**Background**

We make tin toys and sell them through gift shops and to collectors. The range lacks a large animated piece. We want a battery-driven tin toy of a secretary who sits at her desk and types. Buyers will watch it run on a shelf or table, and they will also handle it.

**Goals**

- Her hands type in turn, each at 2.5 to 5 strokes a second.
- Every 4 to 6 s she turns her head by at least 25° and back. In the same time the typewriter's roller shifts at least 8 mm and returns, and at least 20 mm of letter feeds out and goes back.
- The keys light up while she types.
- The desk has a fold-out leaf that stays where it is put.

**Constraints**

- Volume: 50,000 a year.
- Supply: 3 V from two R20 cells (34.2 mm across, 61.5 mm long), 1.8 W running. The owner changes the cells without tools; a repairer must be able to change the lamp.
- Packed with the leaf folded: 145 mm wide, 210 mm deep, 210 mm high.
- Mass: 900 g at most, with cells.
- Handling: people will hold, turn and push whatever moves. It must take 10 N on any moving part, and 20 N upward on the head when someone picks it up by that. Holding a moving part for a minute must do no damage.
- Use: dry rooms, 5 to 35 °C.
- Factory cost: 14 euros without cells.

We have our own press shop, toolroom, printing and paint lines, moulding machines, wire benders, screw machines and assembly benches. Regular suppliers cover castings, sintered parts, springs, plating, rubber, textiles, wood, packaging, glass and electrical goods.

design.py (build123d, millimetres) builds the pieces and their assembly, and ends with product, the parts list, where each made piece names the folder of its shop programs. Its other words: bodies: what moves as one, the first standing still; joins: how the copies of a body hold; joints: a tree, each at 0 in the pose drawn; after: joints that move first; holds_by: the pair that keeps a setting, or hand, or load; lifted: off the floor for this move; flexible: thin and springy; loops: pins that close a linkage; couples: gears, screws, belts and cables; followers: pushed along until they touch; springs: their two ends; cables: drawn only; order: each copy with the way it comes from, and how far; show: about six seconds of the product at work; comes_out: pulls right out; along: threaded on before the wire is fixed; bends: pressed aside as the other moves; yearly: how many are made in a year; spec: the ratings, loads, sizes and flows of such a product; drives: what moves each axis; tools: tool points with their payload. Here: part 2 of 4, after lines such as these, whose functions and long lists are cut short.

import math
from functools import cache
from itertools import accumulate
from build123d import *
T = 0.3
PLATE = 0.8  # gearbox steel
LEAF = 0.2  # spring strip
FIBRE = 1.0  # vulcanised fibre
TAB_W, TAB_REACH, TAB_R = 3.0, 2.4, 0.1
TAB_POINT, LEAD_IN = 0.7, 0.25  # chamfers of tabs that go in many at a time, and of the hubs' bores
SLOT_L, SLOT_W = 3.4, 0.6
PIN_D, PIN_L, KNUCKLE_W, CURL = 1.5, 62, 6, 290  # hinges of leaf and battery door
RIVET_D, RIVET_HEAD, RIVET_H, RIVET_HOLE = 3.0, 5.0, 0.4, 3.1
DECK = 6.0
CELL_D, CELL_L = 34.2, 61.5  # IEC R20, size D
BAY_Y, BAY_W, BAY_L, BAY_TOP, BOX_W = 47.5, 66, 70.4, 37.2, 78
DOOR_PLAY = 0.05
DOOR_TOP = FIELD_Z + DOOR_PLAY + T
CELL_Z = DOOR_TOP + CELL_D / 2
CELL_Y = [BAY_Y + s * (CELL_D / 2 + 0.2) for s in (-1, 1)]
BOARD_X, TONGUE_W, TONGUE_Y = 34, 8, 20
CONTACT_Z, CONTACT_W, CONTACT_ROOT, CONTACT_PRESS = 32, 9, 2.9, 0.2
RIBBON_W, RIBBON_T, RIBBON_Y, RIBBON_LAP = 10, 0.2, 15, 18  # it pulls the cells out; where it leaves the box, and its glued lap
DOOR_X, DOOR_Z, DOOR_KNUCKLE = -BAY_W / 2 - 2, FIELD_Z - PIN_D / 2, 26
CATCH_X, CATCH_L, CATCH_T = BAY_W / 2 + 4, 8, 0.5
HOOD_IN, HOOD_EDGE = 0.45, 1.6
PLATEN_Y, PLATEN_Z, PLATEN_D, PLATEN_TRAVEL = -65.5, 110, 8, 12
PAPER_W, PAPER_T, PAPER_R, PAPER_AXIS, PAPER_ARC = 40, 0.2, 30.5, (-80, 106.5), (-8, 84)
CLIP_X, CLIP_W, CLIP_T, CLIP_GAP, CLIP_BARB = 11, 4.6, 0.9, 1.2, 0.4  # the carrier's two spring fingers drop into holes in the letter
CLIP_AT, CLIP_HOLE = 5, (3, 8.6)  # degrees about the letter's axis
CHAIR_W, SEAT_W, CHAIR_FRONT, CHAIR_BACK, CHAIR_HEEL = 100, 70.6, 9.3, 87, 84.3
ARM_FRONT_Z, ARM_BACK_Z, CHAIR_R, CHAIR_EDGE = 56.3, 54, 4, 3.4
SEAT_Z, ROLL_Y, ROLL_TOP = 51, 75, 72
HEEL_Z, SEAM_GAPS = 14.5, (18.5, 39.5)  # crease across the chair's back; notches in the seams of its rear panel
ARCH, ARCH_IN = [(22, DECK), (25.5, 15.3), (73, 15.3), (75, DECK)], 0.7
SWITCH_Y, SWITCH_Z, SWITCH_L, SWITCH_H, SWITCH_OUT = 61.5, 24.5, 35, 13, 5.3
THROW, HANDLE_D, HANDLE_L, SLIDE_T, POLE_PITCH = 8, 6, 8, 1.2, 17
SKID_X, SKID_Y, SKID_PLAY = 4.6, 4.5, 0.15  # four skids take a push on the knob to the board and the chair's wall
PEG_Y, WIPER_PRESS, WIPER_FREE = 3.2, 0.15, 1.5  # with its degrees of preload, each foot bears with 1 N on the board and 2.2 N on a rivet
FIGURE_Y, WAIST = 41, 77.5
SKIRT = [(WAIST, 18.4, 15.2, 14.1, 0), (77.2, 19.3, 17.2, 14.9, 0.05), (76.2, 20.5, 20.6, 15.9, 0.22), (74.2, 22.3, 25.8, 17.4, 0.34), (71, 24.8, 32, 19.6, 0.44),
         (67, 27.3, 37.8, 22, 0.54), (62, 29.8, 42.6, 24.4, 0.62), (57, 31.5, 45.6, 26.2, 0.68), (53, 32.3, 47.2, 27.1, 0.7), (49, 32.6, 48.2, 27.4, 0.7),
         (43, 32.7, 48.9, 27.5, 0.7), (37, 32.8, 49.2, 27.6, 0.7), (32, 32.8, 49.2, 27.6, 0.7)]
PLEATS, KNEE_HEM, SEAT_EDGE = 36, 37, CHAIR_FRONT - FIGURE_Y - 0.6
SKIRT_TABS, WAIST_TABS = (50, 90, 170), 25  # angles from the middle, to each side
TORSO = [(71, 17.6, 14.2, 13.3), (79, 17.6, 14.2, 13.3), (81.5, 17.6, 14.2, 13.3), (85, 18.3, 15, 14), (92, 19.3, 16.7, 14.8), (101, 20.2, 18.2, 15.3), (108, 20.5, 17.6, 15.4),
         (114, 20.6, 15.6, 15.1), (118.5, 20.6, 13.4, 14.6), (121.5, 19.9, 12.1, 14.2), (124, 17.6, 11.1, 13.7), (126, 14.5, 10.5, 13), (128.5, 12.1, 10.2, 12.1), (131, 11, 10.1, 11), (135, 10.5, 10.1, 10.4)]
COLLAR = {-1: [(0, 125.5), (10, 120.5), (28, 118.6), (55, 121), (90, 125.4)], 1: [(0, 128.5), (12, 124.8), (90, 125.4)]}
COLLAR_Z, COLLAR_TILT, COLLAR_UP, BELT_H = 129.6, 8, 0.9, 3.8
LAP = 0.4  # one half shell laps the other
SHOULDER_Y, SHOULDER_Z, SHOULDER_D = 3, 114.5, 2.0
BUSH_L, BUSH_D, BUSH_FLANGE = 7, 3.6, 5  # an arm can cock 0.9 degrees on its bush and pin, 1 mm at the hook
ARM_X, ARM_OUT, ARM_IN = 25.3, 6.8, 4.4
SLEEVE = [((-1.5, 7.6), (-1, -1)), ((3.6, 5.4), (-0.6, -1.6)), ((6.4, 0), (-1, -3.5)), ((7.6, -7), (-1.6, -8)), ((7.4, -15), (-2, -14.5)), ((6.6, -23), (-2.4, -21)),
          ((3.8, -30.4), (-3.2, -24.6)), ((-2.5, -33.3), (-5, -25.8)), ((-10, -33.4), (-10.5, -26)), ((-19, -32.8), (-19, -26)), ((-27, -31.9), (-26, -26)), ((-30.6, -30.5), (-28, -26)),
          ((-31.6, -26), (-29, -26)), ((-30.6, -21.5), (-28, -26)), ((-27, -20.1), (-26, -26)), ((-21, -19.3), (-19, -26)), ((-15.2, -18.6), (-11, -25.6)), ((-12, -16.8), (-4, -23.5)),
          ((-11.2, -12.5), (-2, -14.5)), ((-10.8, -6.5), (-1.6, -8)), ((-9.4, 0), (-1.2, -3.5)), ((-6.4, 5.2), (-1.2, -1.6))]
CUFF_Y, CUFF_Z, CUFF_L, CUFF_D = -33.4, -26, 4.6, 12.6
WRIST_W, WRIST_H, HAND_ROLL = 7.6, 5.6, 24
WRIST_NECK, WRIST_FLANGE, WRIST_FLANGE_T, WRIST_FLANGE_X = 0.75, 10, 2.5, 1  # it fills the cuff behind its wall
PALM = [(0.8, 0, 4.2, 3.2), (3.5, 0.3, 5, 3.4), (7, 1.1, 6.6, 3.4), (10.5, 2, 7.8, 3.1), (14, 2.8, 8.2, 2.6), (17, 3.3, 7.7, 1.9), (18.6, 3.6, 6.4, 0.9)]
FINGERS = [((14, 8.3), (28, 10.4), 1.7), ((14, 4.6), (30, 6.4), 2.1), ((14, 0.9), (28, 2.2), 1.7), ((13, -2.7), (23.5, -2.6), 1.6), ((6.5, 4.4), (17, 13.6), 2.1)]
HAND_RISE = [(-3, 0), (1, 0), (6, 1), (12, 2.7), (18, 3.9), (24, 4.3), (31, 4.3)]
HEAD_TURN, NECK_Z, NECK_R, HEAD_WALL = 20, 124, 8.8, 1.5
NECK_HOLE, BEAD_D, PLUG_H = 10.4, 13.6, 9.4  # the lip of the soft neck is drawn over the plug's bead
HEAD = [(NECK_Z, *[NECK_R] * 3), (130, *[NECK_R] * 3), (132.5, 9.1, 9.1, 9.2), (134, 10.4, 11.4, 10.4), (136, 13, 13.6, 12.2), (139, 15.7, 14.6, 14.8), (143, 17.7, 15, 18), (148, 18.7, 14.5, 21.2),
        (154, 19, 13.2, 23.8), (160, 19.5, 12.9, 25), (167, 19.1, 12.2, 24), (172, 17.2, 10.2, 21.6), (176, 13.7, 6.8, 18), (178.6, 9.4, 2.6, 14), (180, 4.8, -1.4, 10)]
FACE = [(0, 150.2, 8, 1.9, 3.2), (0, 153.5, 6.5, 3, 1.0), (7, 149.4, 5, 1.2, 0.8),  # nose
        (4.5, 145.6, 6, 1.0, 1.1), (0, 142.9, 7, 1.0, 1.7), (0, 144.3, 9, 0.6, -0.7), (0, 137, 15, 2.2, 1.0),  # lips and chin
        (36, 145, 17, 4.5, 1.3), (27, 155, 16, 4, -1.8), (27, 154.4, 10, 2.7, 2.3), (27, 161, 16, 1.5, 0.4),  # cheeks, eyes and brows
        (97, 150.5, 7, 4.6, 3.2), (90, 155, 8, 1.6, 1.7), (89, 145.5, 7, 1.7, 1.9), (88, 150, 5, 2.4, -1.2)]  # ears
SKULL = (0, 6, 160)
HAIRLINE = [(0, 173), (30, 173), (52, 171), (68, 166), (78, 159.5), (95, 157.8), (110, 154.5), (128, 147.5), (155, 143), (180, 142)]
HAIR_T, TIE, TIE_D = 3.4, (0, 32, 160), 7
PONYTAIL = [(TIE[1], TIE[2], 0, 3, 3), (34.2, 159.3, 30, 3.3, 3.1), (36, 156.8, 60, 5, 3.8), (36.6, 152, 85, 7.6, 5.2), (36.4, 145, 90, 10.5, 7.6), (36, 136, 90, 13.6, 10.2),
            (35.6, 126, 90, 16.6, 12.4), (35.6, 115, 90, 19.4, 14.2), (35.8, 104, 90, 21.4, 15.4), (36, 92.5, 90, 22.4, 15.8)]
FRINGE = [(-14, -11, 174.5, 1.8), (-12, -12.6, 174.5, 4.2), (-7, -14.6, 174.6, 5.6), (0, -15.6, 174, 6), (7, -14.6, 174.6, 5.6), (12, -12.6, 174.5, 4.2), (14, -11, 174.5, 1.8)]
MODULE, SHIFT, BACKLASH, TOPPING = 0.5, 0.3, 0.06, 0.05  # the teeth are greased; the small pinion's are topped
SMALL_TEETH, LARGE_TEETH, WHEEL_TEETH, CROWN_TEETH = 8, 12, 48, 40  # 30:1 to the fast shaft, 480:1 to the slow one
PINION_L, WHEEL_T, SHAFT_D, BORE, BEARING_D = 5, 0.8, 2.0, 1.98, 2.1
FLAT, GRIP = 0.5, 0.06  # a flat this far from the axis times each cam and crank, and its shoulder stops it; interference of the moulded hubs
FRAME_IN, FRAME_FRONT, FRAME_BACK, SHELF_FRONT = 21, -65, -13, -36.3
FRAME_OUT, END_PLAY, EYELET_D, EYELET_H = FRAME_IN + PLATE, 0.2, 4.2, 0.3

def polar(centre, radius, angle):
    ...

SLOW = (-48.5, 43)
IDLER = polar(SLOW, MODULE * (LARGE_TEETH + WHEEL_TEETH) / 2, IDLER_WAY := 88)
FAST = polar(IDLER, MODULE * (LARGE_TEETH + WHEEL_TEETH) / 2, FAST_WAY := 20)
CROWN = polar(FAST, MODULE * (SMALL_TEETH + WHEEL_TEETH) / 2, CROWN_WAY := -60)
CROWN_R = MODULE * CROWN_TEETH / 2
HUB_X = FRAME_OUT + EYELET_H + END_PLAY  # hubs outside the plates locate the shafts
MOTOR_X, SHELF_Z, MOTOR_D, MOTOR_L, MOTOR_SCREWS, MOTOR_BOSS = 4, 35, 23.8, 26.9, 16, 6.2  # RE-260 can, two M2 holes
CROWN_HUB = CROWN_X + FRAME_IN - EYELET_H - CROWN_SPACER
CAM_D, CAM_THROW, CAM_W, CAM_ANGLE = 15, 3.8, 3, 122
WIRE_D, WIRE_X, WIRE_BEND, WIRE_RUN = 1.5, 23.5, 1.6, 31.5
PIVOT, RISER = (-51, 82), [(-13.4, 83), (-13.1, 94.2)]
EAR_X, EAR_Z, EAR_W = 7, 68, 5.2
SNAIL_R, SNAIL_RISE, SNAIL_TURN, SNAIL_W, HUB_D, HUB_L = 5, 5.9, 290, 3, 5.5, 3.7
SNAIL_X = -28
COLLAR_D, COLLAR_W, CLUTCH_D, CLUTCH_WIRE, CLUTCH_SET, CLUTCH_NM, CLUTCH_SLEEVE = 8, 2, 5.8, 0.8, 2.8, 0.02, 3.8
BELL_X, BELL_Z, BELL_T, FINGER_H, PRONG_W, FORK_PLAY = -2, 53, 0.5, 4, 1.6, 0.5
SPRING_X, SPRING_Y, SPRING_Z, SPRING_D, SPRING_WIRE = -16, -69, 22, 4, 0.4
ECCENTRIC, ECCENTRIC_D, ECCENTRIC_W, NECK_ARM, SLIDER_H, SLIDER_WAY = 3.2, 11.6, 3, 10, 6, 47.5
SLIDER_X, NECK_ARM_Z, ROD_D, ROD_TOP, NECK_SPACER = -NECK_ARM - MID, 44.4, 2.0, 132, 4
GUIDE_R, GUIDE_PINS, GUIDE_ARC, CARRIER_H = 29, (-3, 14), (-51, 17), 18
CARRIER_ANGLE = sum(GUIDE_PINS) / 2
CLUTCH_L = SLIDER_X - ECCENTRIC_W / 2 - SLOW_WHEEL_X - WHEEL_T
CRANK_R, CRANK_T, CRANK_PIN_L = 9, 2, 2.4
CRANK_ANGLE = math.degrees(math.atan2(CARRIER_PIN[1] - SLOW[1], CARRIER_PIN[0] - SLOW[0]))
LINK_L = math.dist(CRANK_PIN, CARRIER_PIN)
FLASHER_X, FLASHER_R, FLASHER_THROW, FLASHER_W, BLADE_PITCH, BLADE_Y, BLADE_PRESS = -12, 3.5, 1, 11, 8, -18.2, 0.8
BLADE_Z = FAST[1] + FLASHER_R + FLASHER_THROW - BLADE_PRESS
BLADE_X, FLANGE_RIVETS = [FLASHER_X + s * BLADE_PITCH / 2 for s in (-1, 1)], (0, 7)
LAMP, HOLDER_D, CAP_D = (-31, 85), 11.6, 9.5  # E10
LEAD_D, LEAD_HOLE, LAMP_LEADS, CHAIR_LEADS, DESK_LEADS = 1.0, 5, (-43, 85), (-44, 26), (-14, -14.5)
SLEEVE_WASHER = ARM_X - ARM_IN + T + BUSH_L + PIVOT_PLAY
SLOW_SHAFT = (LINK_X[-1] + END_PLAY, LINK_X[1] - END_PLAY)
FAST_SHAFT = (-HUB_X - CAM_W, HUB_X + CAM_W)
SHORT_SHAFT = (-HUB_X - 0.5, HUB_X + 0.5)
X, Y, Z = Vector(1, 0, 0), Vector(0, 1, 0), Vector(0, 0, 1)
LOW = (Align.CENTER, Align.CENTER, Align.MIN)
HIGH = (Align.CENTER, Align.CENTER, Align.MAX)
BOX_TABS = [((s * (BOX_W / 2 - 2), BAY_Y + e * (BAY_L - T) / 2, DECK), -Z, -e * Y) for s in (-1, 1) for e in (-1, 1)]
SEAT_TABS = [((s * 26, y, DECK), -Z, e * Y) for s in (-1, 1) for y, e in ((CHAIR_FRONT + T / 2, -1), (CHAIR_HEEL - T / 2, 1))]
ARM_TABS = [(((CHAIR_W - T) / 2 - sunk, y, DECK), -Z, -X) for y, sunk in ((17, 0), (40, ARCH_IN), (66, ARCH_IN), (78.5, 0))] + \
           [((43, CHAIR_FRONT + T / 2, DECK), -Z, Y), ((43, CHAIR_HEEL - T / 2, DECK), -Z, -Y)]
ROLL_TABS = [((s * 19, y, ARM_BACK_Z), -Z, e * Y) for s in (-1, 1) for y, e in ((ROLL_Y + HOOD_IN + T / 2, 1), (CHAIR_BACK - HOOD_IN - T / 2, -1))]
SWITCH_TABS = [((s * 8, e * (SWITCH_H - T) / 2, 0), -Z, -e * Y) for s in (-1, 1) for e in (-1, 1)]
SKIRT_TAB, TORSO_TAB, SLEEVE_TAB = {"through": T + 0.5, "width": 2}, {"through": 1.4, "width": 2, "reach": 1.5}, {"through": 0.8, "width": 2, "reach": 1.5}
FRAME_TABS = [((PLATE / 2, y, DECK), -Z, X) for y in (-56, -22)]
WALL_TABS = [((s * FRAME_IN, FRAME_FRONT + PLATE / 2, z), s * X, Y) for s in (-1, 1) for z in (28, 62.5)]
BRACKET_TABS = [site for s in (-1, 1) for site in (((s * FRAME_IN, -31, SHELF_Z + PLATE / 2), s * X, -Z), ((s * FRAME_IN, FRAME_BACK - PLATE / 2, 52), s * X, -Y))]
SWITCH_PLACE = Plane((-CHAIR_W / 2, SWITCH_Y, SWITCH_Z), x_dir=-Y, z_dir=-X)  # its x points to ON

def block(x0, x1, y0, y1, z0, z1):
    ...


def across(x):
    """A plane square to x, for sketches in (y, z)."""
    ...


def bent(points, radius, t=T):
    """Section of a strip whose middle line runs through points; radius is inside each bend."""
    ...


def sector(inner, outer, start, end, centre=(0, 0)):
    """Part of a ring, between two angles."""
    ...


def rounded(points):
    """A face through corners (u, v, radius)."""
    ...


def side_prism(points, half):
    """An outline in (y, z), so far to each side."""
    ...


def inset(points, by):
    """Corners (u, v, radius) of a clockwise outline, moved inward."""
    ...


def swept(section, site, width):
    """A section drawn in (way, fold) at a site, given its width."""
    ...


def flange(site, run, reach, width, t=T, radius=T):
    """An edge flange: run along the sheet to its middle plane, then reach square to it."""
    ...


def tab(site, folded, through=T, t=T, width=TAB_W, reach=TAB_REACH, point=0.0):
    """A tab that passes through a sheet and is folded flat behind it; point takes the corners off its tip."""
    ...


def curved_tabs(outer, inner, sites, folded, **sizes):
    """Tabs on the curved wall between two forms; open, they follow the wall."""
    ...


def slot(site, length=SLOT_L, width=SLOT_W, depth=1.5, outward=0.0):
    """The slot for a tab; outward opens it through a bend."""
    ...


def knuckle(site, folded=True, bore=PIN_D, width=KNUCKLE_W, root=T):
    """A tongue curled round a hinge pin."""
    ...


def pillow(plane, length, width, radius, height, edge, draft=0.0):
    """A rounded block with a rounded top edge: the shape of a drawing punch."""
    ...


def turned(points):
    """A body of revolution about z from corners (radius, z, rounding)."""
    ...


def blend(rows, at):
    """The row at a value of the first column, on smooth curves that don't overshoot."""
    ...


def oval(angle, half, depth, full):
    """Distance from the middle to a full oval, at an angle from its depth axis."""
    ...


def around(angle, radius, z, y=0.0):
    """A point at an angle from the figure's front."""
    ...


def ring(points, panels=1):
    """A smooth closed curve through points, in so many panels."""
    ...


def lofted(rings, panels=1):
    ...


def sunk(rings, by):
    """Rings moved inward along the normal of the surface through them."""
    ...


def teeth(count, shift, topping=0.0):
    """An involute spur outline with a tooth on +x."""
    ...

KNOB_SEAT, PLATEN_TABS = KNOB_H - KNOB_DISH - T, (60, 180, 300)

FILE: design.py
def make_platen_plug(folded=True):
    """Its shoulder lies behind the platen's tabs; its peg is melted down over the left knob to a white button."""
    seat, face, radius = KNOB_SEAT - T, KNOB_SEAT + T, PLATEN_D / 2 - T - 0.15
    head = [(RIVET_D / 2, face), (2.6, face), (2.6, face + 0.7, 0.5), (0, face + 0.7)] if folded else [(RIVET_D / 2, face + 2), (0, face + 2)]
    with BuildPart() as plug:
        add(turned([(0, seat - 1.4), (radius - 1.4, seat - 1.4), (radius - 1.3, -1), (radius - 0.4, -1), (radius, -0.4), (radius, seat), (RIVET_D / 2, seat), *head]))
    return plug.part


def make_letter():
    """About the axis of its curl. Its two holes stay inside the typewriter."""
    with BuildPart() as letter:
        with BuildSketch(across(0)):
            add(sector(PAPER_R, PAPER_R + PAPER_T, *PAPER_ARC))
        extrude(amount=PAPER_W / 2, both=True)
        with BuildSketch(*(across(s * CLIP_X) for s in (-1, 1))):
            add(sector(PAPER_R - 1, PAPER_R + 1, *CLIP_HOLE))
        extrude(amount=(CLIP_W + CLIP_GAP) / 2, both=True, mode=Mode.SUBTRACT)
    return letter.part


# ---------------------------------------------------------------- chair
@cache
def chair_arm_form(i):
    outline = [(CHAIR_FRONT, -4, CHAIR_R), (CHAIR_FRONT, ARM_FRONT_Z, CHAIR_R), (CHAIR_BACK, ARM_BACK_Z, CHAIR_R), (CHAIR_HEEL, HEEL_Z, 30), (CHAIR_HEEL, -4, CHAIR_R)]
    arch = [(ARCH[0][0] - 2, 0.8, 0.4), (*ARCH[1], 0.4), (*ARCH[2], 0.4), (ARCH[3][0] + 1, 0.8, 0.4)]
    with BuildPart() as form:
        with BuildSketch(across(SEAT_W / 2 - 3 - i)):
            add(rounded(inset(outline, i)))
        extrude(amount=(CHAIR_W - SEAT_W) / 2 + 3, dir=X)
        fillet(form.faces().sort_by(Axis.X)[-1].edges(), CHAIR_EDGE - i)
        with BuildSketch(across(CHAIR_W / 2 - i - ARCH_IN)):  # the wall is sunk between the feet
            add(rounded(inset(arch, -0.4 * i)))
        extrude(amount=ARCH_IN + 0.1, dir=X, taper=-40, mode=Mode.SUBTRACT)
    return form.part


def chair_arm_room():
    return block(SEAT_W / 2 + 0.05, CHAIR_W, 0, 100, DECK, 100)


def chair_arm(folded):
    with BuildPart() as arm:
        add(chair_arm_form(0))
        add(chair_arm_form(T), mode=Mode.SUBTRACT)
        add(chair_arm_room(), mode=Mode.INTERSECT)
        add([tab(site, folded) for site in ARM_TABS])
    return arm.part


def make_left_chair_arm(folded=True):
    return chair_arm(folded)


def make_right_chair_arm(folded=True):
    with BuildPart() as arm:
        add(mirror(chair_arm(folded), Plane.YZ, mode=Mode.PRIVATE))
        add([SWITCH_PLACE * slot(site) for site in SWITCH_TABS], mode=Mode.SUBTRACT)
        with BuildSketch(SWITCH_PLACE):  # window behind the switch
            with Locations((THROW / 2, 0)):
                RectangleRounded(POLE_PITCH + 7.6, 7, 2)
        extrude(amount=1, both=True, mode=Mode.SUBTRACT)
    return arm.part


def make_seat(folded=True):
    """Front, seat and rear panel of the chair in one strip."""
    h = T / 2
    line = [(CHAIR_FRONT + h, DECK), (CHAIR_FRONT + h, SEAT_Z - h), (ROLL_Y + h, SEAT_Z - h), (ROLL_Y + h, ARM_BACK_Z - h), (CHAIR_BACK - h, ARM_BACK_Z - h), (CHAIR_HEEL - h, HEEL_Z), (CHAIR_HEEL - h, DECK)]
    with BuildPart() as seat:
        with BuildSketch(across(0)):
            add(bent(line, T))
        extrude(amount=SEAT_W / 2, both=True)
        start, end = CHAIR_FRONT + 1.5, ROLL_Y - 1.5
        for s in (-1, 1):  # upstands close the inner sides of the arms
            add(block(*sorted((s * (SEAT_W / 2 - 1.4), s * SEAT_W)), start - 0.6, end + 0.6, SEAT_Z - 1, SEAT_Z + 1), mode=Mode.SUBTRACT)
            add(swept(bent([(-2, 0), (0, 0), (0, 7)], T), ((s * (SEAT_W - T) / 2, (start + end) / 2, SEAT_Z - h), s * X, Z), end - start))
        with BuildSketch(across(0)):
            add(rounded([(0, SEAT_Z + 1), (start, SEAT_Z + 1), (start, ARM_FRONT_Z - 0.2, 3), (end + 0.2, ARM_BACK_Z + 0.3), (end + 0.2, 70), (0, 70)]))
        extrude(amount=SEAT_W, both=True, mode=Mode.SUBTRACT)
        add([slot(site, length=4, depth=1.2, outward=1.2) for site in ROLL_TABS], mode=Mode.SUBTRACT)
        with Locations([(s * SEAT_W / 2, CHAIR_HEEL, z) for s in (-1, 1) for z in SEAM_GAPS]):
            Box(2 * SLOT_W, 8, 4, mode=Mode.SUBTRACT)
        add([Pos(0, FIGURE_Y) * slot(site, length=2.6, width=1.2) for site in skirt_tabs()], mode=Mode.SUBTRACT)
        with Locations((0, FIGURE_Y, SEAT_Z)):  # bearing of the neck rod
            Cylinder(BEARING_D / 2, 2, mode=Mode.SUBTRACT)
        add(block(-NECK_ARM - 3, -NECK_ARM + 3, CHAIR_FRONT - 1, CHAIR_FRONT + 1, 0, SLIDER_WAY), mode=Mode.SUBTRACT)  # way for the head slider
        add([tab(site, folded) for site in SEAT_TABS])
    return seat.part


@cache
def roll_form(i):
    front, back = ROLL_Y + HOOD_IN, CHAIR_BACK - HOOD_IN
    with BuildPart() as form:
        with BuildSketch(across(0)):
            add(rounded([(front + i, ARM_BACK_Z - 4 - i), (front + i, ROLL_TOP - i, 5.2 - i), (back - i, ROLL_TOP - i, 5.2 - i), (back - i, ARM_BACK_Z - 4 - i)]))
        extrude(amount=SEAT_W / 2 - i, both=True)
        fillet([e for face in form.faces().filter_by(Plane.YZ) for e in face.edges() if e.center().Z > ARM_BACK_Z], 2.2 - i)
    return form.part


def make_back_roll(folded=True):
    with BuildPart() as roll:
        add(roll_form(0))
        add(roll_form(T), mode=Mode.SUBTRACT)
        split(bisect_by=Plane.XY.offset(ARM_BACK_Z))
        add([tab(site, folded) for site in ROLL_TABS])
    return roll.part


@cache
def switch_form(i):
    return pillow(Plane.XY.offset(-4 - i), SWITCH_L - 2 * i, SWITCH_H - 2 * i, SWITCH_H / 2 - 0.2 - i, SWITCH_OUT + 4, 1 - i)


def make_switch_plate(folded=True):
    with BuildPart() as plate:
        add(switch_form(0))
        add(switch_form(T), mode=Mode.SUBTRACT)
        split(bisect_by=Plane.XY)
        with BuildSketch():
            SlotCenterToCenter(THROW, HANDLE_D + 0.2)
        extrude(amount=SWITCH_OUT + 1, mode=Mode.SUBTRACT)
        add([tab(site, folded) for site in SWITCH_TABS])
    return plate.part


def make_switch_knob(folded=True):
    """z = 0 slides on the inside of the switch plate; two pegs are melted down over the wiper."""
    with BuildPart() as knob:
        with BuildSketch():
            SlotOverall(SWITCH_L - THROW - 2.4, SWITCH_H - 2.2)
        extrude(amount=-SLIDE_T)
        add(turned([(0, 0), (HANDLE_D / 2, 0), (HANDLE_D / 2 - 0.4, HANDLE_L, 2), (0, HANDLE_L)]))
        add(turned([(0, -SLIDE_T), (1.6, -SLIDE_T), (1.2, HANDLE_L - 1.6, 0.8), (0, HANDLE_L - 1.6)]), mode=Mode.SUBTRACT)
        with BuildSketch(Plane.XY.offset(-SLIDE_T)):
            with GridLocations(2 * SKID_X, 2 * SKID_Y, 2, 2):
                SlotOverall(4, SLIDE_T)
        extrude(amount=T + SLIDE_T + FIBRE + SKID_PLAY - SWITCH_OUT, taper=1)
        with Locations([(0, s * PEG_Y, -SLIDE_T) for s in (-1, 1)]):
            add(turned([(0, 0), (0.7, 0), (0.7, -LEAF), (1.1, -LEAF), (1.1, -LEAF - 0.45), (0, -LEAF - 0.45)] if folded else [(0, 0), (0.7, 0), (0.7, -LEAF - 1.1), (0, -LEAF - 1.1)]))
    return knob.part


# ---------------------------------------------------------------- figure
def skirt_point(row, angle):
    z, half, front, back, pleat = row
    ahead = math.cos(math.radians(angle))
    radius = oval(angle, half, front if ahead > 0 else back, 2.3 + 1.9 * (front / SKIRT[-1][2]) ** 2 * (ahead > 0))
    return around(angle, radius - pleat * (1 - math.cos(math.radians(angle * PLEATS))) * (1 - 0.6 * max(0, ahead)), z)


def wall_tab(point, angle):
    """A tab that points down from a curved wall, and is folded inward; point(angle) runs along the wall's outside."""
    inward = Z.cross(point(angle + 1) - point(angle - 1)).normalized()
    inward *= -math.copysign(1, inward.dot(point(angle)))
    return point(angle) + inward * (T / 2 + 0.05), -Z, inward


def skirt_tabs():
    row = (SEAT_Z + 0.5, *blend(SKIRT[::-1], SEAT_Z + 0.5))
    return [wall_tab(lambda a: skirt_point(row, a), s * angle) for angle in SKIRT_TABS for s in (-1, 1)]


def waist_tabs(side):
    return [wall_tab(lambda a: torso_point(a, WAIST, side), s * WAIST_TABS) for s in (-1, 1)]


@cache
def skirt_form(i):
    rings = [[skirt_point(row, k * 60 / PLEATS) for k in range(6 * PLEATS)] for row in SKIRT]
    moved = sunk(rings, i)
    top = [Vector(p.X, p.Y, WAIST - i) for p in rings[0]]
    hem = [Vector(p.X, p.Y, SKIRT[-1][0] - i) for p in moved[-1]]
    steps = [0, *accumulate(math.dist(a[:3], b[:3]) for a, b in zip(SKIRT, SKIRT[1:]))]
    ribs = [Wire([Edge.make_spline(list(points), parameters=steps)]) for points in zip(top, *moved[1:-1], hem)]
    flanks = [Shell.make_loft([ribs[n % len(ribs)] for n in range(k, k + 4)]).face() for k in range(0, len(ribs), 3)]
    ends = [Face(Wire([flank.edges().sort_by(Axis.Z)[end] for flank in flanks])) for end in (0, -1)]
    return Solid(Shell(flanks + ends)).fix()


def under_skirt():
    """What lies below the hem, and the way for the head slider."""
    hem = [(40, SEAT_Z), (SEAT_EDGE, SEAT_Z), (SEAT_EDGE, KNEE_HEM), (-60, KNEE_HEM), (-60, 20), (40, 20)]
    return side_prism(hem, 50) + block(-NECK_ARM - 3, -NECK_ARM + 3, -60, SEAT_EDGE, 20, SLIDER_WAY)


def make_skirt(folded=True):
    """It stands on the seat, and falls over her knees in front of it."""
    with BuildPart() as skirt:
        add(skirt_form(0))
        add(skirt_form(T), mode=Mode.SUBTRACT)
        add(under_skirt(), mode=Mode.SUBTRACT)
        with Locations((0, 0, WAIST)):  # bearing of the neck rod
            Cylinder(BEARING_D / 2, 2, mode=Mode.SUBTRACT)
        add([slot(site, width=0.8) for site in waist_tabs(-1) + waist_tabs(1)], mode=Mode.SUBTRACT)
        add(curved_tabs(skirt_form(0), skirt_form(T), skirt_tabs(), folded, **SKIRT_TAB))
    return skirt.part


def torso_point(angle, z, side):
    """A point of the blouse; side is -1 for the front half, 1 for the back, which is a sheet narrower at the seam."""
    half, front, back = blend(TORSO, z)
    lean = math.hypot(1, blend(TORSO, z + 0.5)[0] - blend(TORSO, z - 0.5)[0])
    radius = oval(angle, half - (T + 0.03) * lean * (side > 0), front if side < 0 else back, 2 + 0.7 * min(1, max(0, (128 - z) / 10)))
    off = abs(angle)
    edge = blend(COLLAR[side], off)[0]
    collar = COLLAR_UP * (0.5 + 0.5 * math.tanh((z - edge) / 0.8)) * min(1, 2 * math.cos(math.radians(off))) ** 2 * min(1, max(0, (134 - z) / 4))
    belt = -0.35 * math.exp(-((z - WAIST - BELT_H) / 0.9) ** 2)
    point = around(angle, radius + collar + belt, z)
    return Vector(point.X, -side * point.Y, z)


@cache
def torso_form(side, i):
    heights = [74 + 1.5 * k for k in range(41)]
    sections = []
    for z in heights:
        points = []
        for k in range(31):
            angle = -90 + 6 * k
            p = torso_point(angle, z, side)
            along = torso_point(min(angle + 2, 90), z, side) - torso_point(max(angle - 2, -90), z, side)
            flat = Vector(math.copysign(1, angle), 0) if k in (0, 30) else Vector(along.Y, -along.X).normalized() * -side
            slope = (torso_point(angle, z + 0.4, side) - torso_point(angle, z - 0.4, side)).dot(flat) / 0.8
            points.append(p - flat * i * math.hypot(1, slope))
        past = Y * -side * (5 + i)
        curve = Edge.make_spline(points, [Y * way * (points[1] - points[0]).length for way in (side, -side)], parameters=list(range(31)), scale=False)
        sections.append(Wire([curve, *(Edge.make_line(a, b) for a, b in ((points[-1], points[-1] + past), (points[-1] + past, points[0] + past), (points[0] + past, points[0])))]))
    return Solid.make_loft(sections)


def torso_tabs():
    sites = []
    for z in (86, 124.9):
        at = torso_point(90, z, -1)
        inward = (torso_point(90, z + 0.5, -1) - torso_point(90, z - 0.5, -1)).cross(Y).normalized()
        sites += [(Vector(s * (at + inward * T / 2).X, LAP, (at + inward * T / 2).Z), Y, Vector(s * inward.X, 0, inward.Z)) for s in (-1, 1)]
    return sites


def torso_room(side):
    """Between waist, collar and side seam."""
    rise = math.tan(math.radians(COLLAR_TILT))
    return side_prism([(-side * LAP, WAIST), (side * 30, WAIST), (side * 30, COLLAR_Z + side * 30 * rise), (-side * LAP, COLLAR_Z - side * LAP * rise)], 30)


def torso_half(side, folded):
    with BuildPart() as half:
        add(torso_form(side, 0))
        add(torso_room(side), mode=Mode.INTERSECT)
        add(torso_form(side, T), mode=Mode.SUBTRACT)
        add(curved_tabs(torso_form(side, 0), torso_form(side, T), waist_tabs(side), folded))
    return half.part


def make_torso_front(folded=True):
    with BuildPart() as front:
        add(torso_half(-1, folded))
        add(curved_tabs(torso_form(-1, 0), torso_form(-1, T), torso_tabs(), folded, **TORSO_TAB))
    return front.part


def torso_slots():
    return [slot((at + way * 1.65 + fold * 0.5, max((X, -X, -Z), key=fold.dot), way), length=2.6, depth=2) for at, way, fold in torso_tabs()]


def make_torso_back(folded=True):
    with BuildPart() as back:
        add(torso_half(1, folded))
        add(torso_slots(), mode=Mode.SUBTRACT)
        with BuildSketch(across(0)):
            with Locations((SHOULDER_Y, SHOULDER_Z)):
                Circle(BEARING_D / 2)
        extrude(amount=30, both=True, mode=Mode.SUBTRACT)
    return back.part


@cache
def sleeve_form(side, i):
    """The left sleeve's outer half (side 1) or inner half (side -1), which is a sheet smaller and flat where it lies against the blouse."""
    depth, flat, less = (ARM_OUT, 0.16, 0) if side > 0 else (ARM_IN, 0.45, T + 0.03)
    seam = [Vector(0, *p) for p, _ in SLEEVE]
    outward = [(seam[(k + 1) % len(seam)] - seam[k - 1]).cross(-X).normalized() for k in range(len(seam))]
    rings = []
    for angle in (0, 12, 26, 40, 54, 67, 79, 90):
        a, points = math.radians(angle), []
        for p, n, (_, ridge) in zip(seam, outward, SLEEVE):
            span = p - n * less - Vector(0, *ridge)
            width = abs(span.dot(n)) * (1 - flat)
            tilt = math.atan2(width * math.sin(a), depth * math.cos(a))
            points.append(Vector(0, *ridge) + span * (flat + (1 - flat) * math.cos(a)) + X * side * depth * math.sin(a) - (n * math.cos(tilt) + X * side * math.sin(tilt)) * i)
        rings.append(points)
    wall = [[p - X * side * past for p in rings[0]] for past in (4.5 + i, 3, 1.5)]
    with BuildPart() as form:
        add(lofted(wall + rings))
        radius = CUFF_D / 2 - less - i
        with BuildPart() as cuff:
            with BuildSketch(Plane((0, CUFF_Y + less + i, CUFF_Z), x_dir=X * side, z_dir=Y)):
                add(rounded([(-4 - 3 * i, -radius), (depth + 0.3 - i, -radius, radius - 0.6), (depth + 0.3 - i, radius, radius - 0.6), (-4 - 3 * i, radius)]))
            extrude(amount=CUFF_L - 2 * less - 2 * i + 1, dir=Y)
            fillet([e for face in cuff.faces().filter_by(Plane.XZ) for e in face.edges() if e.center().X * side > -3.9], 0.9 - i)
    return form.part


def sleeve_tabs():
    sites = []
    for k in (3, 9, 15, 19):
        along = Vector(0, *SLEEVE[k + 1][0]) - Vector(0, *SLEEVE[k - 1][0])
        inward = along.cross(X).normalized()
        sites.append((Vector(-LAP, *SLEEVE[k][0]) + inward * T / 2, -X, inward))
    return sites


def sleeve_slots():
    return [slot((at + way * 1.05 + fold * 0.6, max((Y, -Y, Z, -Z), key=fold.dot), way), length=2.8, depth=1.6) for at, way, fold in sleeve_tabs()]


def wrist_hole():
    with BuildSketch(Plane((0, CUFF_Y, CUFF_Z), x_dir=X, z_dir=Y)) as hole:
        Ellipse(WRIST_W / 2 + 0.05, WRIST_H / 2 + 0.05, rotation=HAND_ROLL)
    return hole.sketch


@cache
def sleeve(side, folded=True):
    with BuildPart() as half:
        add(sleeve_form(side, 0))
        add(sleeve_form(side, T), mode=Mode.SUBTRACT)
        split(bisect_by=across(-side * LAP), keep=Keep.TOP if side > 0 else Keep.BOTTOM)
        extrude(wrist_hole(), amount=1.2, both=True, mode=Mode.SUBTRACT)
        if side > 0:
            add(curved_tabs(sleeve_form(side, 0), sleeve_form(side, T), sleeve_tabs(), folded, **SLEEVE_TAB))
        else:
            add(sleeve_slots(), mode=Mode.SUBTRACT)
            with BuildSketch(across(0)):
                Circle(RIVET_HOLE / 2)
            extrude(amount=-10, mode=Mode.SUBTRACT)
    return half.part

def rolled_bush(t, folded):
    """Its flange stands on z = 0; its tail goes through a sheet of thickness t, and is rolled over behind it."""
    bore, tube, rim = BEARING_D / 2, RIVET_D / 2, EYELET_D / 2
    tail = [(tube, -t), (rim, -t), (rim, -t - EYELET_H, 0.2), (bore, -t - EYELET_H, 0.25)] if folded else [(tube, -t - 0.8), (bore, -t - 0.8)]
    with BuildPart() as bush:
        add(turned([(bore, BUSH_L), (BUSH_D / 2, BUSH_L, 0.2), (BUSH_D / 2, 1, 0.3), (BUSH_FLANGE / 2, 1, 0.3), (BUSH_FLANGE / 2, 0), (tube, 0), *tail]))
    return bush.part


def make_shoulder_bush(folded=True):
    """z = 0 is the inside of the inner sleeve; its tail is rolled over outside, and runs against the blouse."""
    return rolled_bush(T, folded)


def make_left_outer_sleeve(folded=True):
    return sleeve(1, folded)


def make_left_inner_sleeve():
    return sleeve(-1)


def make_right_outer_sleeve(folded=True):
    return mirror(sleeve(1, folded), Plane.YZ)


def make_right_inner_sleeve():
    return mirror(sleeve(-1), Plane.YZ)


def hand_section(along, thumbward, half, thick, full=2.0):
    lift = blend(HAND_RISE, along)[0]
    return [Vector(-thumbward + r * math.sin(math.radians(a)), -along, lift + r * math.cos(math.radians(a))) for a in range(15, 375, 30) for r in [oval(a, half, thick, full)]]


@cache
def make_left_hand():
    """From the cuff along -y; the cuff's wall lies in a groove of the wrist."""
    with BuildPart() as hand:
        add(lofted([hand_section(*row, 2.4) for row in PALM]))
        for (a0, u0), (a1, u1), radius in FINGERS:
            stations = ((0, 0.8), (0.2, 1), (0.4, 1), (0.6, 0.95), (0.78, 0.88), (0.9, 0.78), (0.97, 0.55), (1, 0.25))
            wide = math.hypot(1, (u1 - u0) / (a1 - a0))
            add(lofted([hand_section(a0 + (a1 - a0) * f, u0 + (u1 - u0) * f, radius * size * wide * 0.93, radius * size) for f, size in stations]))
        for start, end, grow in ((-1.2, -0.1, 0.8), (-0.1, WRIST_NECK, 0)):
            with BuildSketch(Plane((0, start, 0), x_dir=X, z_dir=Y)):
                Ellipse(WRIST_W / 2 + grow, WRIST_H / 2 + grow)
            extrude(amount=end - start)
        with BuildSketch(Plane((WRIST_FLANGE_X, WRIST_NECK, 0), x_dir=X, z_dir=Y)):
            Circle(WRIST_FLANGE / 2)
        extrude(amount=WRIST_FLANGE_T)
    return hand.part


def make_right_hand():
    return mirror(make_left_hand(), Plane.YZ)


def swelling(off, z):
    return sum(rise * math.exp(-((z - height) / tall) ** 2 - ((off - a) / spread) ** 2) for at, height, spread, tall, rise in FACE for a in {at, -at})


def head_point(angle, z, face=True):
    half, front, back = blend(HEAD, z)
    middle = (back - front) / 2
    off = abs((angle + 180) % 360 - 180)
    full = 2 + 0.45 * min(1, max(0, (z - 132) / 8), max(0, (178 - z) / 12)) * (off < 90)
    return around(angle, oval(angle, half, (front + back) / 2, full) + (swelling(off, z) if face else 0), z, middle)


@cache
def head_form():
    heights = [*range(NECK_Z, 141), *(141 + 0.75 * k for k in range(8)), *range(147, 178), 177.8, 178.5, 179.1, 179.6, 180]
    angles = [*range(0, 48, 4), *range(48, 78, 6), *range(78, 114, 4), 116, 124, 134, 145, 157, 169]
    angles += [180] + [360 - a for a in reversed(angles[1:])]
    return Solid.make_loft([Wire([Edge.make_spline([head_point(a, z) for a in angles], periodic=True, parameters=[*angles, 360])]) for z in heights])


def make_head():
    """A hollow vinyl head about its neck axis, facing -y.  A hole in the neck's floor leaves a lip."""
    heights = [180, 179.6, 179.1, 178.5, 177.8, *range(177, NECK_Z - 2, -1)]
    angles, nearby = range(0, 360, 5), [(u / 2, v / 2) for u in range(-2, 3) for v in range(-2, 3)]

    @cache
    def relief(off, z):
        """The face's relief as the inside of an even wall follows it."""
        at = [(off + math.degrees(u / HEAD[7][1]), z + v, HEAD_WALL - math.sqrt(HEAD_WALL ** 2 - u * u - v * v)) for u, v in nearby]
        return min(swelling(abs(a), h) + sag for a, h, sag in at)

    plain = sunk([[head_point(a, z, False) for a in angles] for z in heights], HEAD_WALL)
    rings = [[p + around(a, relief(min(a, 360 - a), z), 0) for a, p in zip(angles, points)] for z, points in zip(heights, plain)]
    rings[0] = [Vector(p.X, p.Y, HEAD[-1][0] - HEAD_WALL) for p in rings[0]]
    with BuildPart() as head:
        add(head_form())
        add(split(lofted(rings), Plane.XY.offset(NECK_Z + HEAD_WALL), mode=Mode.PRIVATE), mode=Mode.SUBTRACT)
        with Locations((0, 0, NECK_Z)):
            Cylinder(NECK_HOLE / 2, 4 * HEAD_WALL, mode=Mode.SUBTRACT)
    return head.part


def scalp(way):
    """Where a ray from the middle of the skull leaves it."""
    near, far = 5.0, 35.0
    for _ in range(14):
        p = Vector(SKULL) + way * (near + far) / 2
        inside = p.Z < HEAD[-1][0]
        if inside:
            _, front, back = blend(HEAD, p.Z)
            middle = Vector(0, (back - front) / 2, p.Z)
            inside = (p - middle).length < (head_point(math.degrees(math.atan2(p.X, middle.Y - p.Y)), p.Z, False) - middle).length
        near, far = ((near + far) / 2, far) if inside else (near, (near + far) / 2)
    return Vector(SKULL) + way * far


def make_hair():
    """Rooted nylon, combed back to the tie, with a rolled fringe and a ponytail."""
    centre = Vector(SKULL)
    pole = (Vector(TIE) - centre).normalized()
    roots = [(head_point(a, blend(HAIRLINE, 180 - abs(180 - a))[0], False) - centre).normalized() for a in (3 * k for k in range(120))]
    lock = lambda k: 0.6 * math.sin(k * math.tau * 20 / 120) + 0.4 * math.sin(k * math.tau * 9 / 120)

    def layer(share, lift):
        points = []
        for k, root in enumerate(roots):
            off = math.radians(root.get_angle(pole) * (1 - share) + 11 * share)
            side = math.atan2(root.X + 1e-9, root.Z) % math.tau * (1 - share) + k * math.tau / len(roots) * share
            way = pole * math.cos(off) + Vector(math.sin(side), 0, math.cos(side)) * math.sin(off)
            points.append(scalp(way) + way * lift(k))
        return points

    def cap(end, lift):
        rings = [layer(share, lambda k: lift(share, k)) for share in (0, 0.05, 0.12, 0.2, 0.3, 0.4, 0.5, 0.6, 0.7, 0.8, 0.88)]
        rings.append([Vector(0, end, TIE[2]) + Vector(p.X, 0, p.Z - TIE[2]).normalized() * TIE_D / 2 for p in rings[-1]])
        return [*Shell.make_loft([ring(points) for points in rings]).faces(), Face(ring(rings[-1]))]

    fuller = lambda share, k: math.sin(math.pi * share) * (2.4 * math.sin(k * math.tau / len(roots)) ** 2 - 0.6)  # over her ears
    outer = cap(TIE[1], lambda share, k: 0.7 + (HAIR_T - 0.7) * min(1, share / 0.2) ** 0.6 + 2 * share ** 6 + fuller(share, k) + 0.45 * lock(k) * min(1, share / 0.1, (1 - share) / 0.3))
    inner = cap(HEAD[9][3] + 0.06, lambda share, k: 0.06)
    edge = Shell.make_loft([ring(layer(0, lambda k: lift)) for lift in (0.06, 0.7)], ruled=True)
    with BuildPart() as hair:
        add(Solid(Shell([*outer, *inner, *edge.faces()])).fix())
        tail = lofted([[Vector(0, y, z) + (X * half * math.cos(a) + Vector(0, math.sin(tilt), math.cos(tilt)) * depth * math.sin(a)) * (1 + 0.04 * lock(k) * min(1, (half - 3) / 5))
                        for k in range(120) for a in [k * math.tau / 120]] for y, z, lean, half, depth in PONYTAIL for tilt in [math.radians(lean)]], 6)
        fringe = lofted([[Vector(x, *polar((y, z), size * (1 + 0.05 * math.cos(x * 1.35)), a)) for a in range(0, 360, 30)]
                         for x in range(FRINGE[0][0], FRINGE[-1][0] + 1) for y, z, size in [blend(FRINGE, x)]])
        add(tail)
        add(fringe - head_form())
    return hair.part


def make_hair_tie():
    with BuildPart() as tie:
        Torus(TIE_D / 2 + 0.5, 0.5)
    return tie.part


# ---------------------------------------------------------------- battery bay and switch, all
def make_battery_box(folded=True):
    """Its walls reach down through the tray and are the door's stop."""
    front, back, top = BAY_Y - (BAY_L - T) / 2, BAY_Y + (BAY_L - T) / 2, BAY_TOP - T / 2
    with BuildPart() as box:
        with BuildSketch(across(0)):
            add(bent([(front, DOOR_TOP), (front, top), (back, top), (back, DOOR_TOP)], T))
        extrude(amount=BOX_W / 2, both=True)
        add([block(*sorted((s * (BAY_W / 2 - 0.8), s * BOX_W)), 0, 100, 0, DECK) for s in (-1, 1)], mode=Mode.SUBTRACT)
        with BuildSketch(Plane((0, BAY_Y, BAY_TOP))):
            with GridLocations(2 * BOARD_X + FIBRE, 2 * TONGUE_Y, 2, 2):
                Rectangle(FIBRE + 0.2, TONGUE_W + 0.2)
            with Locations((0, RIBBON_Y - BAY_Y - 0.4)):
                SlotOverall(RIBBON_W + 2, 1.4)
        extrude(amount=-1, mode=Mode.SUBTRACT)
        add([tab(site, folded) for site in BOX_TABS])
    return box.part


def make_end_board():
    """An insulating end of the battery box, its tongues caught in box and tray."""
    with BuildPart() as board:
        with BuildSketch():
            with Locations((0, (DECK + BAY_TOP - T) / 2)):
                RectangleRounded(BAY_L - 2 * T - 0.2, BAY_TOP - T - DECK, 1)
                with GridLocations(2 * TONGUE_Y, 0, 2, 1):
                    RectangleRounded(TONGUE_W, BAY_TOP - DECK + 2.6, 0.6)
            with Locations([(y - BAY_Y, CONTACT_Z) for y in CELL_Y]):
                Circle(RIVET_HOLE / 2, mode=Mode.SUBTRACT)
        extrude(amount=FIBRE)
    return board.part


def make_cell_contact():
    """About its rivet; the leaf hangs along -y and bulges toward +z, against the cell."""
    bulge, down = BOARD_X - CELL_L / 2 + CONTACT_PRESS - LEAF / 2, CELL_Z - CONTACT_Z
    with BuildPart() as contact:
        with BuildSketch(across(0)):
            add(bent([(3.6, LEAF / 2), (-CONTACT_ROOT, LEAF / 2), (down, bulge + 0.05), (down - 6, 0.5)], [4 * LEAF, 1], LEAF))
        extrude(amount=CONTACT_W / 2, both=True)
        Cylinder(RIVET_HOLE / 2, 1, mode=Mode.SUBTRACT)
    return contact.part


def make_contact_rivet(folded=True):
    grip, tail = FIBRE + LEAF, 4.4
    upset = [(RIVET_D / 2, -grip), (tail / 2, -grip), (tail / 2, -grip - 0.6, 0.3), (0, -grip - 0.6)] if folded else [(RIVET_D / 2, -grip - 1.27, 0.2), (0, -grip - 1.27)]
    with BuildPart() as rivet:
        add(turned([(0, RIVET_H), (RIVET_HEAD / 2, RIVET_H, 0.35), (RIVET_HEAD / 2, 0), (RIVET_D / 2, 0), *upset]))
    return rivet.part


def make_battery_door():
    """About its hinge pin."""
    level, width = DOOR_TOP - T / 2 - DOOR_Z, BAY_W / 2 - DOOR_X - 1.7
    with BuildPart() as door:
        with BuildSketch(Plane.XY.offset(level - T / 2)):
            with Locations((1.5 + width / 2, 0)):
                RectangleRounded(width, BAY_L + 0.3, 1)
            with Locations((1.5 + width, 14)):  # for a fingernail
                Circle(3, mode=Mode.SUBTRACT)
        extrude(amount=T)
        add([knuckle(((0, s * (DOOR_KNUCKLE - KNUCKLE_W - 0.2), level), -X, -Z), bore=PIN_D + 2 * DOOR_PLAY, root=2) for s in (-1, 1)])
    return door.part


def make_door_catch():
    with BuildPart() as catch:
        with BuildSketch():
            with Locations((-CATCH_L / 2 + 2.2, 0)):
                RectangleRounded(CATCH_L + 4.4, 6, 1.4)
            Circle(BEARING_D / 2, mode=Mode.SUBTRACT)
        extrude(amount=-CATCH_T)
        add(flange(((4.4, 0, -CATCH_T / 2), X, -Z), 1.2, 1.6, 3, CATCH_T, 0.3))
    return catch.part


def make_switch_board():
    with BuildPart() as board:
        with BuildSketch():
            SlotOverall(SWITCH_L - 2 * T - 0.2, SWITCH_H - 2 * T - 0.2)
            with Locations([((THROW + s * POLE_PITCH) / 2, 0) for s in (-1, 1)]):
                Circle(RIVET_HOLE / 2, mode=Mode.SUBTRACT)
        extrude(amount=FIBRE)
    return board.part


def make_switch_wiper():
    """Its feet press on the board, and at ON they bridge the two rivets."""
    low = -(SWITCH_OUT - T - SLIDE_T - FIBRE + WIPER_PRESS) + LEAF / 2 - 0.09
    half = [(1.8, -LEAF / 2), (POLE_PITCH / 2, low), (POLE_PITCH / 2 + 1.8, low + 0.9)]
    with BuildPart() as wiper:
        with BuildSketch(Plane.XZ):
            add(bent([(-x, z) for x, z in reversed(half)] + half, 4 * LEAF, LEAF))
        extrude(amount=1.5, both=True)
        with BuildSketch():
            RectangleRounded(2.8, 2 * PEG_Y + 2.8, 0.8)
            with GridLocations(0, 2 * PEG_Y, 1, 2):
                Circle(0.75, mode=Mode.SUBTRACT)
        extrude(amount=-LEAF)
    return wiper.part


# ---------------------------------------------------------------- gearbox, all
def make_side_plate(folded=True):
    """It takes the eyelets of all four shafts; its horn has the curved slot that guides the letter."""
    front, back = FRAME_FRONT - 2, FRAME_BACK + 2
    with BuildPart() as plate:
        with BuildSketch(across(0)) as outline:
            add(rounded([(front, DECK), (front, 45, 0.8), (front + 3, 45, 0.8), (front + 3, 59, 0.8), (front, 59, 0.8), (front, 72, 3), (-63, 87, 1), (-54, 95), (-42, 93, 3),
                         (LAMP[0] + 8.5, LAMP[1] + 7, 6), (LAMP[0] + 8.5, 76, 4), (back, 60, 4), (back, DECK)]))
            add(sector(GUIDE_R - 3.3, GUIDE_R + 3.3, GUIDE_ARC[0], GUIDE_ARC[1] + 6, PAPER_AXIS))
            add(sector(GUIDE_R - BEARING_D / 2 - 0.05, GUIDE_R + BEARING_D / 2 + 0.05, *GUIDE_ARC, PAPER_AXIS), mode=Mode.SUBTRACT)
            with Locations(SLOW, IDLER, FAST, CROWN):
                Circle(RIVET_HOLE / 2, mode=Mode.SUBTRACT)
            with Locations(PIVOT):
                Circle(WIRE_D / 2 + 0.05, mode=Mode.SUBTRACT)
            with Locations(LAMP):
                Circle(HOLDER_D / 2, mode=Mode.SUBTRACT)
            with Locations(LAMP_LEADS):
                Circle(LEAD_HOLE / 2, mode=Mode.SUBTRACT)
            with Locations((-39, 19)):
                RectangleRounded(36, 14, 4, mode=Mode.SUBTRACT)
        extrude(amount=PLATE)
        add([slot(((0, *at[1:]), way, fold), TAB_W + 0.2, PLATE + 0.2) for at, way, fold in WALL_TABS + BRACKET_TABS if way.X > 0], mode=Mode.SUBTRACT)
        add([tab(site, folded, t=PLATE, reach=3, point=TAB_POINT) for site in FRAME_TABS])
    return plate.part


def make_bearing_eyelet(folded=True):
    """A brass bush; z = 0 is the plate's outer face, and its tail is rolled over on the inner one, to a bell mouth that leads the shaft in."""
    bore, tube, rim = BEARING_D / 2, RIVET_D / 2, EYELET_D / 2
    tail = [(rim, -PLATE), (rim, -PLATE - EYELET_H, 0.2), (bore, -PLATE - EYELET_H, 0.4)] if folded else [(tube, -PLATE - 0.78), (bore, -PLATE - 0.78)]
    with BuildPart() as eyelet:
        add(turned([(bore, EYELET_H), (rim, EYELET_H, 0.2), (rim, 0), (tube, 0), *[(tube, -PLATE)] * folded, *tail]))
    return eyelet.part


def make_front_wall(folded=True):
    """It carries the bell crank, the spring's lug, the inner bearings of the lifting wires and one guide of the head slider."""
    y, low, neck = FRAME_FRONT + PLATE / 2, SPRING_Z + PLATE, EAR_X - 1.5 * PLATE
    face = Plane((0, FRAME_FRONT + PLATE, 0), x_dir=X, z_dir=-Y)
    with BuildPart() as wall:
        with BuildSketch(face):
            half = [(FRAME_IN, low + 1, 0.6), (FRAME_IN, 64.6), (neck, 64.6), (neck, EAR_Z + EAR_W / 2)]
            add(rounded(half + [(-x, *rest) for x, *rest in reversed(half)]))
            with Locations((SPRING_X, low + 1)):
                Rectangle(6, 2)
            with Locations((BELL_X, BELL_Z)):
                Circle(BEARING_D / 2, mode=Mode.SUBTRACT)
            with Locations((SLIDER_X, SLOW[1])):
                Rectangle(PLATE + 0.2, SLIDER_H + 0.2, mode=Mode.SUBTRACT)
        extrude(amount=PLATE)
        add([flange(((s * neck, y, EAR_Z), s * X, Y), 1.5 * PLATE, EAR_W, EAR_W, PLATE, PLATE) for s in (-1, 1)])
        with BuildSketch(*(across(s * EAR_X) for s in (-1, 1))):
            elbow = Vector(y + EAR_W, EAR_Z)
            SlotCenterPoint((elbow + Vector(PIVOT)) / 2, PIVOT, EAR_W)
        extrude(amount=PLATE / 2, both=True)
        add(flange(((SPRING_X, y, low), -Z, -Y), 1.5 * PLATE, y - SPRING_Y + 2.4, 6, PLATE, PLATE))
        with BuildSketch(across(0)):
            with Locations(PIVOT):
                Circle(WIRE_D / 2 + 0.05)
        extrude(amount=EAR_X + 1, both=True, mode=Mode.SUBTRACT)
        with Locations((SPRING_X, SPRING_Y, SPRING_Z)):
            Cylinder(0.8, 3, mode=Mode.SUBTRACT)
        add([tab(site, folded, PLATE, PLATE, reach=2.6, point=TAB_POINT) for site in WALL_TABS])
    return wall.part


def make_motor_bracket(folded=True):
    """Shelf for the motor, rear guide of the head slider, and a ledge for the flasher."""
    y, top = FRAME_BACK - PLATE / 2, BLADE_Z - FIBRE - PLATE / 2
    with BuildPart() as bracket:
        with BuildSketch(across(0)):
            add(bent([(SHELF_FRONT, SHELF_Z + PLATE / 2), (y, SHELF_Z + PLATE / 2), (y, top), (BLADE_Y - 4.7, top)], PLATE, PLATE))
        extrude(amount=FRAME_IN, both=True)
        add([block(-30, FLANGE_RIVETS[0] - 4.7, -30, 0, 57, 70), block(FLANGE_RIVETS[1] + 4.7, 30, -30, 0, 57, 70)], mode=Mode.SUBTRACT)
        with Locations((SLIDER_X, SHELF_FRONT, SHELF_Z)):  # the slider is drawn back into this notch while the front wall goes in
            Box(3, 4, 4, mode=Mode.SUBTRACT)
        with BuildSketch(Plane((MOTOR_X, CROWN[0], SHELF_Z))):
            Circle(MOTOR_BOSS / 2 + 0.05)
            with GridLocations(MOTOR_SCREWS, 0, 2, 1):
                Circle(1.1)
        extrude(amount=PLATE, mode=Mode.SUBTRACT)
        with Locations([(x, BLADE_Y, top) for x in FLANGE_RIVETS]):
            Cylinder(RIVET_HOLE / 2, 2, mode=Mode.SUBTRACT)
        with Locations((SLIDER_X, y, SLOW[1])):
            Box(PLATE + 0.2, 2, SLIDER_H + 0.2, mode=Mode.SUBTRACT)
        add([tab(site, folded, PLATE, PLATE, reach=2.6, point=TAB_POINT) for site in BRACKET_TABS])
    return bracket.part


def shaft(ends, diameter=SHAFT_D, flats=False):
    """Along z. The gear shafts are knurled under each wheel, and 0.02 larger than its bore; flats lie on +y, outside the plates."""
    with BuildPart() as rod:
        with Locations((0, 0, ends[0])):
            Cylinder(diameter / 2, ends[1] - ends[0], align=LOW)
        chamfer(rod.edges().filter_by(GeomType.CIRCLE), 0.3)
        if flats:
            add([block(-diameter, diameter, FLAT, diameter, *span) for span in ((ends[0], -HUB_X), (HUB_X, ends[1]))], mode=Mode.SUBTRACT)
    return rod.part


def lead_in(z, way, diameter=BORE):
    """The chamfer at the mouth of a bore that runs from z that way."""
    return Solid.make_cone(diameter / 2 + LEAD_IN, diameter / 2 - LEAD_IN, 2 * LEAD_IN, Plane((0, 0, z), z_dir=way))


def flat_bore(length):
    """From its mouth on z = 0, with the flat on +y."""
    with BuildPart() as bore:
        with BuildSketch():
            Circle((SHAFT_D - GRIP) / 2)
            with Locations((0, FLAT - GRIP / 2)):
                Rectangle(SHAFT_D, SHAFT_D, align=(Align.CENTER, Align.MIN), mode=Mode.SUBTRACT)
        section = bore.pending_faces[0]
        extrude(amount=length)
        extrude(Pos(0, 0, LEAD_IN) * section, amount=-LEAD_IN, taper=-35)
    return bore.part


def make_slow_shaft():
    return shaft(SLOW_SHAFT, flats=True)


def make_fast_shaft():
    return shaft(FAST_SHAFT, flats=True)


def make_idler_shaft():
    return shaft(SHORT_SHAFT)


def make_crown_shaft():
    return shaft(SHORT_SHAFT)


def make_shoulder_pin():
    return shaft((-SLEEVE_WASHER - 1.6, SLEEVE_WASHER + 1.6), SHOULDER_D)


def gear(count, shift, width, topping=0.0):
    with BuildPart() as blank:
        with BuildSketch():
            add(teeth(count, shift, topping))
            Circle(BORE / 2, mode=Mode.SUBTRACT)
        extrude(amount=width)
    return blank.part


def pinion(count, topping=0.0):
    with BuildPart() as piece:
        add(gear(count, SHIFT, PINION_L, topping))
        add([lead_in(0, Z), lead_in(PINION_L, -Z)], mode=Mode.SUBTRACT)
    return piece.part


def make_small_pinion():
    return pinion(SMALL_TEETH, TOPPING)


def make_large_pinion():
    return pinion(LARGE_TEETH)


def make_wheel():
    with BuildPart() as wheel:
        add(gear(WHEEL_TEETH, -SHIFT, WHEEL_T))
        with PolarLocations(6.5, 4):
            Cylinder(2.25, 2, mode=Mode.SUBTRACT)
    return wheel.part


def make_clutch_wheel():
    """The same wheel, loose on the eccentric's sleeve."""
    with BuildPart() as wheel:
        add(make_wheel())
        Cylinder(CLUTCH_SLEEVE / 2 + 0.05, 2, mode=Mode.SUBTRACT)
    return wheel.part


def make_clutch_collar():
    with BuildPart() as collar:
        with BuildSketch():
            Circle(COLLAR_D / 2)
            Circle(BORE / 2, mode=Mode.SUBTRACT)
        extrude(amount=COLLAR_W)
        add(lead_in(COLLAR_W, -Z), mode=Mode.SUBTRACT)
    return collar.part


def coil(diameter, wire, length):
    with BuildPart() as spring:
        Cylinder(diameter / 2, length, align=LOW)
        Cylinder(diameter / 2 - wire, length, align=LOW, mode=Mode.SUBTRACT)
    return spring.part


def make_clutch_spring():
    return coil(CLUTCH_D, CLUTCH_WIRE, CLUTCH_L)


def make_crown_wheel():
    """z = 0 is the pitch plane; the teeth point to +z."""
    half, slope, root = MODULE * math.pi / 4 - 0.08, math.tan(math.radians(20)), -1.25 * MODULE
    with BuildPart() as crown:
        add(turned([(BORE / 2, -CROWN_HUB), (HUB_D / 2 - 0.1, -CROWN_HUB), (HUB_D / 2, -2.4, 0.4), (CROWN_R + 0.7, -2.4, 0.4), (CROWN_R + 0.8, root), (CROWN_R - 0.8, root), (CROWN_R - 0.9, -1.2, 0.3), (BORE / 2, -1.2)]))
        with BuildSketch(across(CROWN_R - 0.6)):
            add(rounded([(s * (half - z * slope), z) for s, z in ((1, root), (1, MODULE), (-1, MODULE), (-1, root))]))
        tooth = extrude(amount=1.3, dir=X, mode=Mode.PRIVATE)
        with PolarLocations(0, CROWN_TEETH):
            add(tooth)
        add(lead_in(-1.2, -Z), mode=Mode.SUBTRACT)
    return crown.part


def make_arm_cam():
    """Its throw is on +x, square to the flat, so that the one on the shaft's other end stands opposed."""
    with BuildPart() as cam:
        with BuildSketch():
            with Locations((CAM_THROW, 0)):
                Circle(CAM_D / 2)
        extrude(amount=CAM_W)
        add(flat_bore(CAM_W), mode=Mode.SUBTRACT)
    return cam.part


def make_snail_cam():
    """It lifts a flat finger evenly, and lets it fall in the last fifth of a turn; on its outer face is the second crank for the paper."""
    rate, pin = SNAIL_RISE / math.radians(SNAIL_TURN), polar((0, 0), CRANK_R, CRANK_ANGLE)
    top = SNAIL_W / 2 - SNAIL_X - HUB_X
    with BuildPart() as cam:
        with BuildSketch():
            with BuildLine():
                spiral = Spline(*(polar(polar((0, 0), SNAIL_R + SNAIL_RISE * a / SNAIL_TURN, 90 + a), rate, 180 + a) for a in range(0, SNAIL_TURN + 1, 10)))
                Line(spiral @ 1, spiral @ 0)
            make_face()
        extrude(amount=SNAIL_W)
        with BuildSketch(Plane.XY.offset(SNAIL_W)):
            Circle(HUB_D / 2)
        extrude(amount=top - SNAIL_W, taper=1.5)
        fillet(cam.faces().filter_by(Plane.XY).sort_by(Axis.Z)[1].inner_wires()[0].edges(), 0.5)
        with BuildSketch():
            SlotCenterPoint(Vector(pin) / 2, (0, 0), HUB_D)
        extrude(amount=-CRANK_T)
        with Locations((*pin, -CRANK_T)):
            Cylinder(SHAFT_D / 2, CRANK_PIN_L, align=HIGH)
        chamfer(cam.edges().group_by(Axis.Z)[0], 0.3)
        add(Pos(0, 0, top) * Rot(0, 0, CRANK_ANGLE) * Rot(0, 180, 0) * flat_bore(top + CRANK_T), mode=Mode.SUBTRACT)
    return cam.part


def make_eccentric():
    """Its sleeve, on -z, carries the clutch's spring and wheel, and stops the collar."""
    with BuildPart() as eccentric:
        with BuildSketch():
            with Locations((ECCENTRIC, 0)):
                Circle(ECCENTRIC_D / 2)
        extrude(amount=ECCENTRIC_W)
        with BuildSketch(Plane.XY.offset(-CLUTCH_L - WHEEL_T)):
            Circle(CLUTCH_SLEEVE / 2)
        extrude(amount=CLUTCH_L + WHEEL_T, taper=-0.6)
        Cylinder((SHAFT_D - GRIP) / 2, 4 * CLUTCH_L, mode=Mode.SUBTRACT)
        add(lead_in(-CLUTCH_L - WHEEL_T, Z), mode=Mode.SUBTRACT)
    return eccentric.part


def make_flasher_cam():
    """It bridges the two blades for a little under half of each turn."""
    with BuildPart() as cam:
        with BuildSketch():
            with Locations((0, FLASHER_THROW)):
                Circle(FLASHER_R)
            Circle(BORE / 2, mode=Mode.SUBTRACT)
        extrude(amount=FLASHER_W)
        add(lead_in(FLASHER_W, -Z), mode=Mode.SUBTRACT)
    return cam.part


def make_paper_crank():
    with BuildPart() as crank:
        with BuildSketch(Plane.XY.offset(HUB_L)):
            SlotCenterPoint((CRANK_R / 2, 0), (0, 0), HUB_D)
        extrude(amount=CRANK_T)
        with BuildSketch(Plane.XY.offset(HUB_L)):
            Circle(HUB_D / 2 - 0.3)
        extrude(amount=-HUB_L, taper=1.5)
        with Locations((CRANK_R, 0, HUB_L + CRANK_T)):
            Cylinder(SHAFT_D / 2, CRANK_PIN_L, align=LOW)
        chamfer(crank.edges().group_by(Axis.Z)[-1], 0.3)
        add(flat_bore(HUB_L + CRANK_T), mode=Mode.SUBTRACT)
    return crank.part


def make_paper_link():
    with BuildPart() as link:
        with BuildSketch():
            SlotCenterPoint((LINK_L / 2, 0), (0, 0), 5.4)
            with Locations((0, 0), (LINK_L, 0)):
                Circle(BEARING_D / 2 + 0.05, mode=Mode.SUBTRACT)
        extrude(amount=PLATE)
    return link.part


def on_carrier(radius, angle):
    """A point of the carrier's section, by its radius about the letter's axis and its angle in the typewriter."""
    return polar((0, -GUIDE_R * math.cos(math.radians(CARRIER_ANGLE - GUIDE_PINS[0]))), radius, 90 + angle - CARRIER_ANGLE)


def clip_windows():
    """The room under the carrier's two fingers."""
    top, foot = on_carrier(PAPER_R, 16)[0], on_carrier(PAPER_R + PAPER_T, PAPER_ARC[0])[0]
    return [block(s * CLIP_X - CLIP_W / 2 - CLIP_GAP, s * CLIP_X + CLIP_W / 2 + CLIP_GAP, top, foot, -2, 5) for s in (-1, 1)]
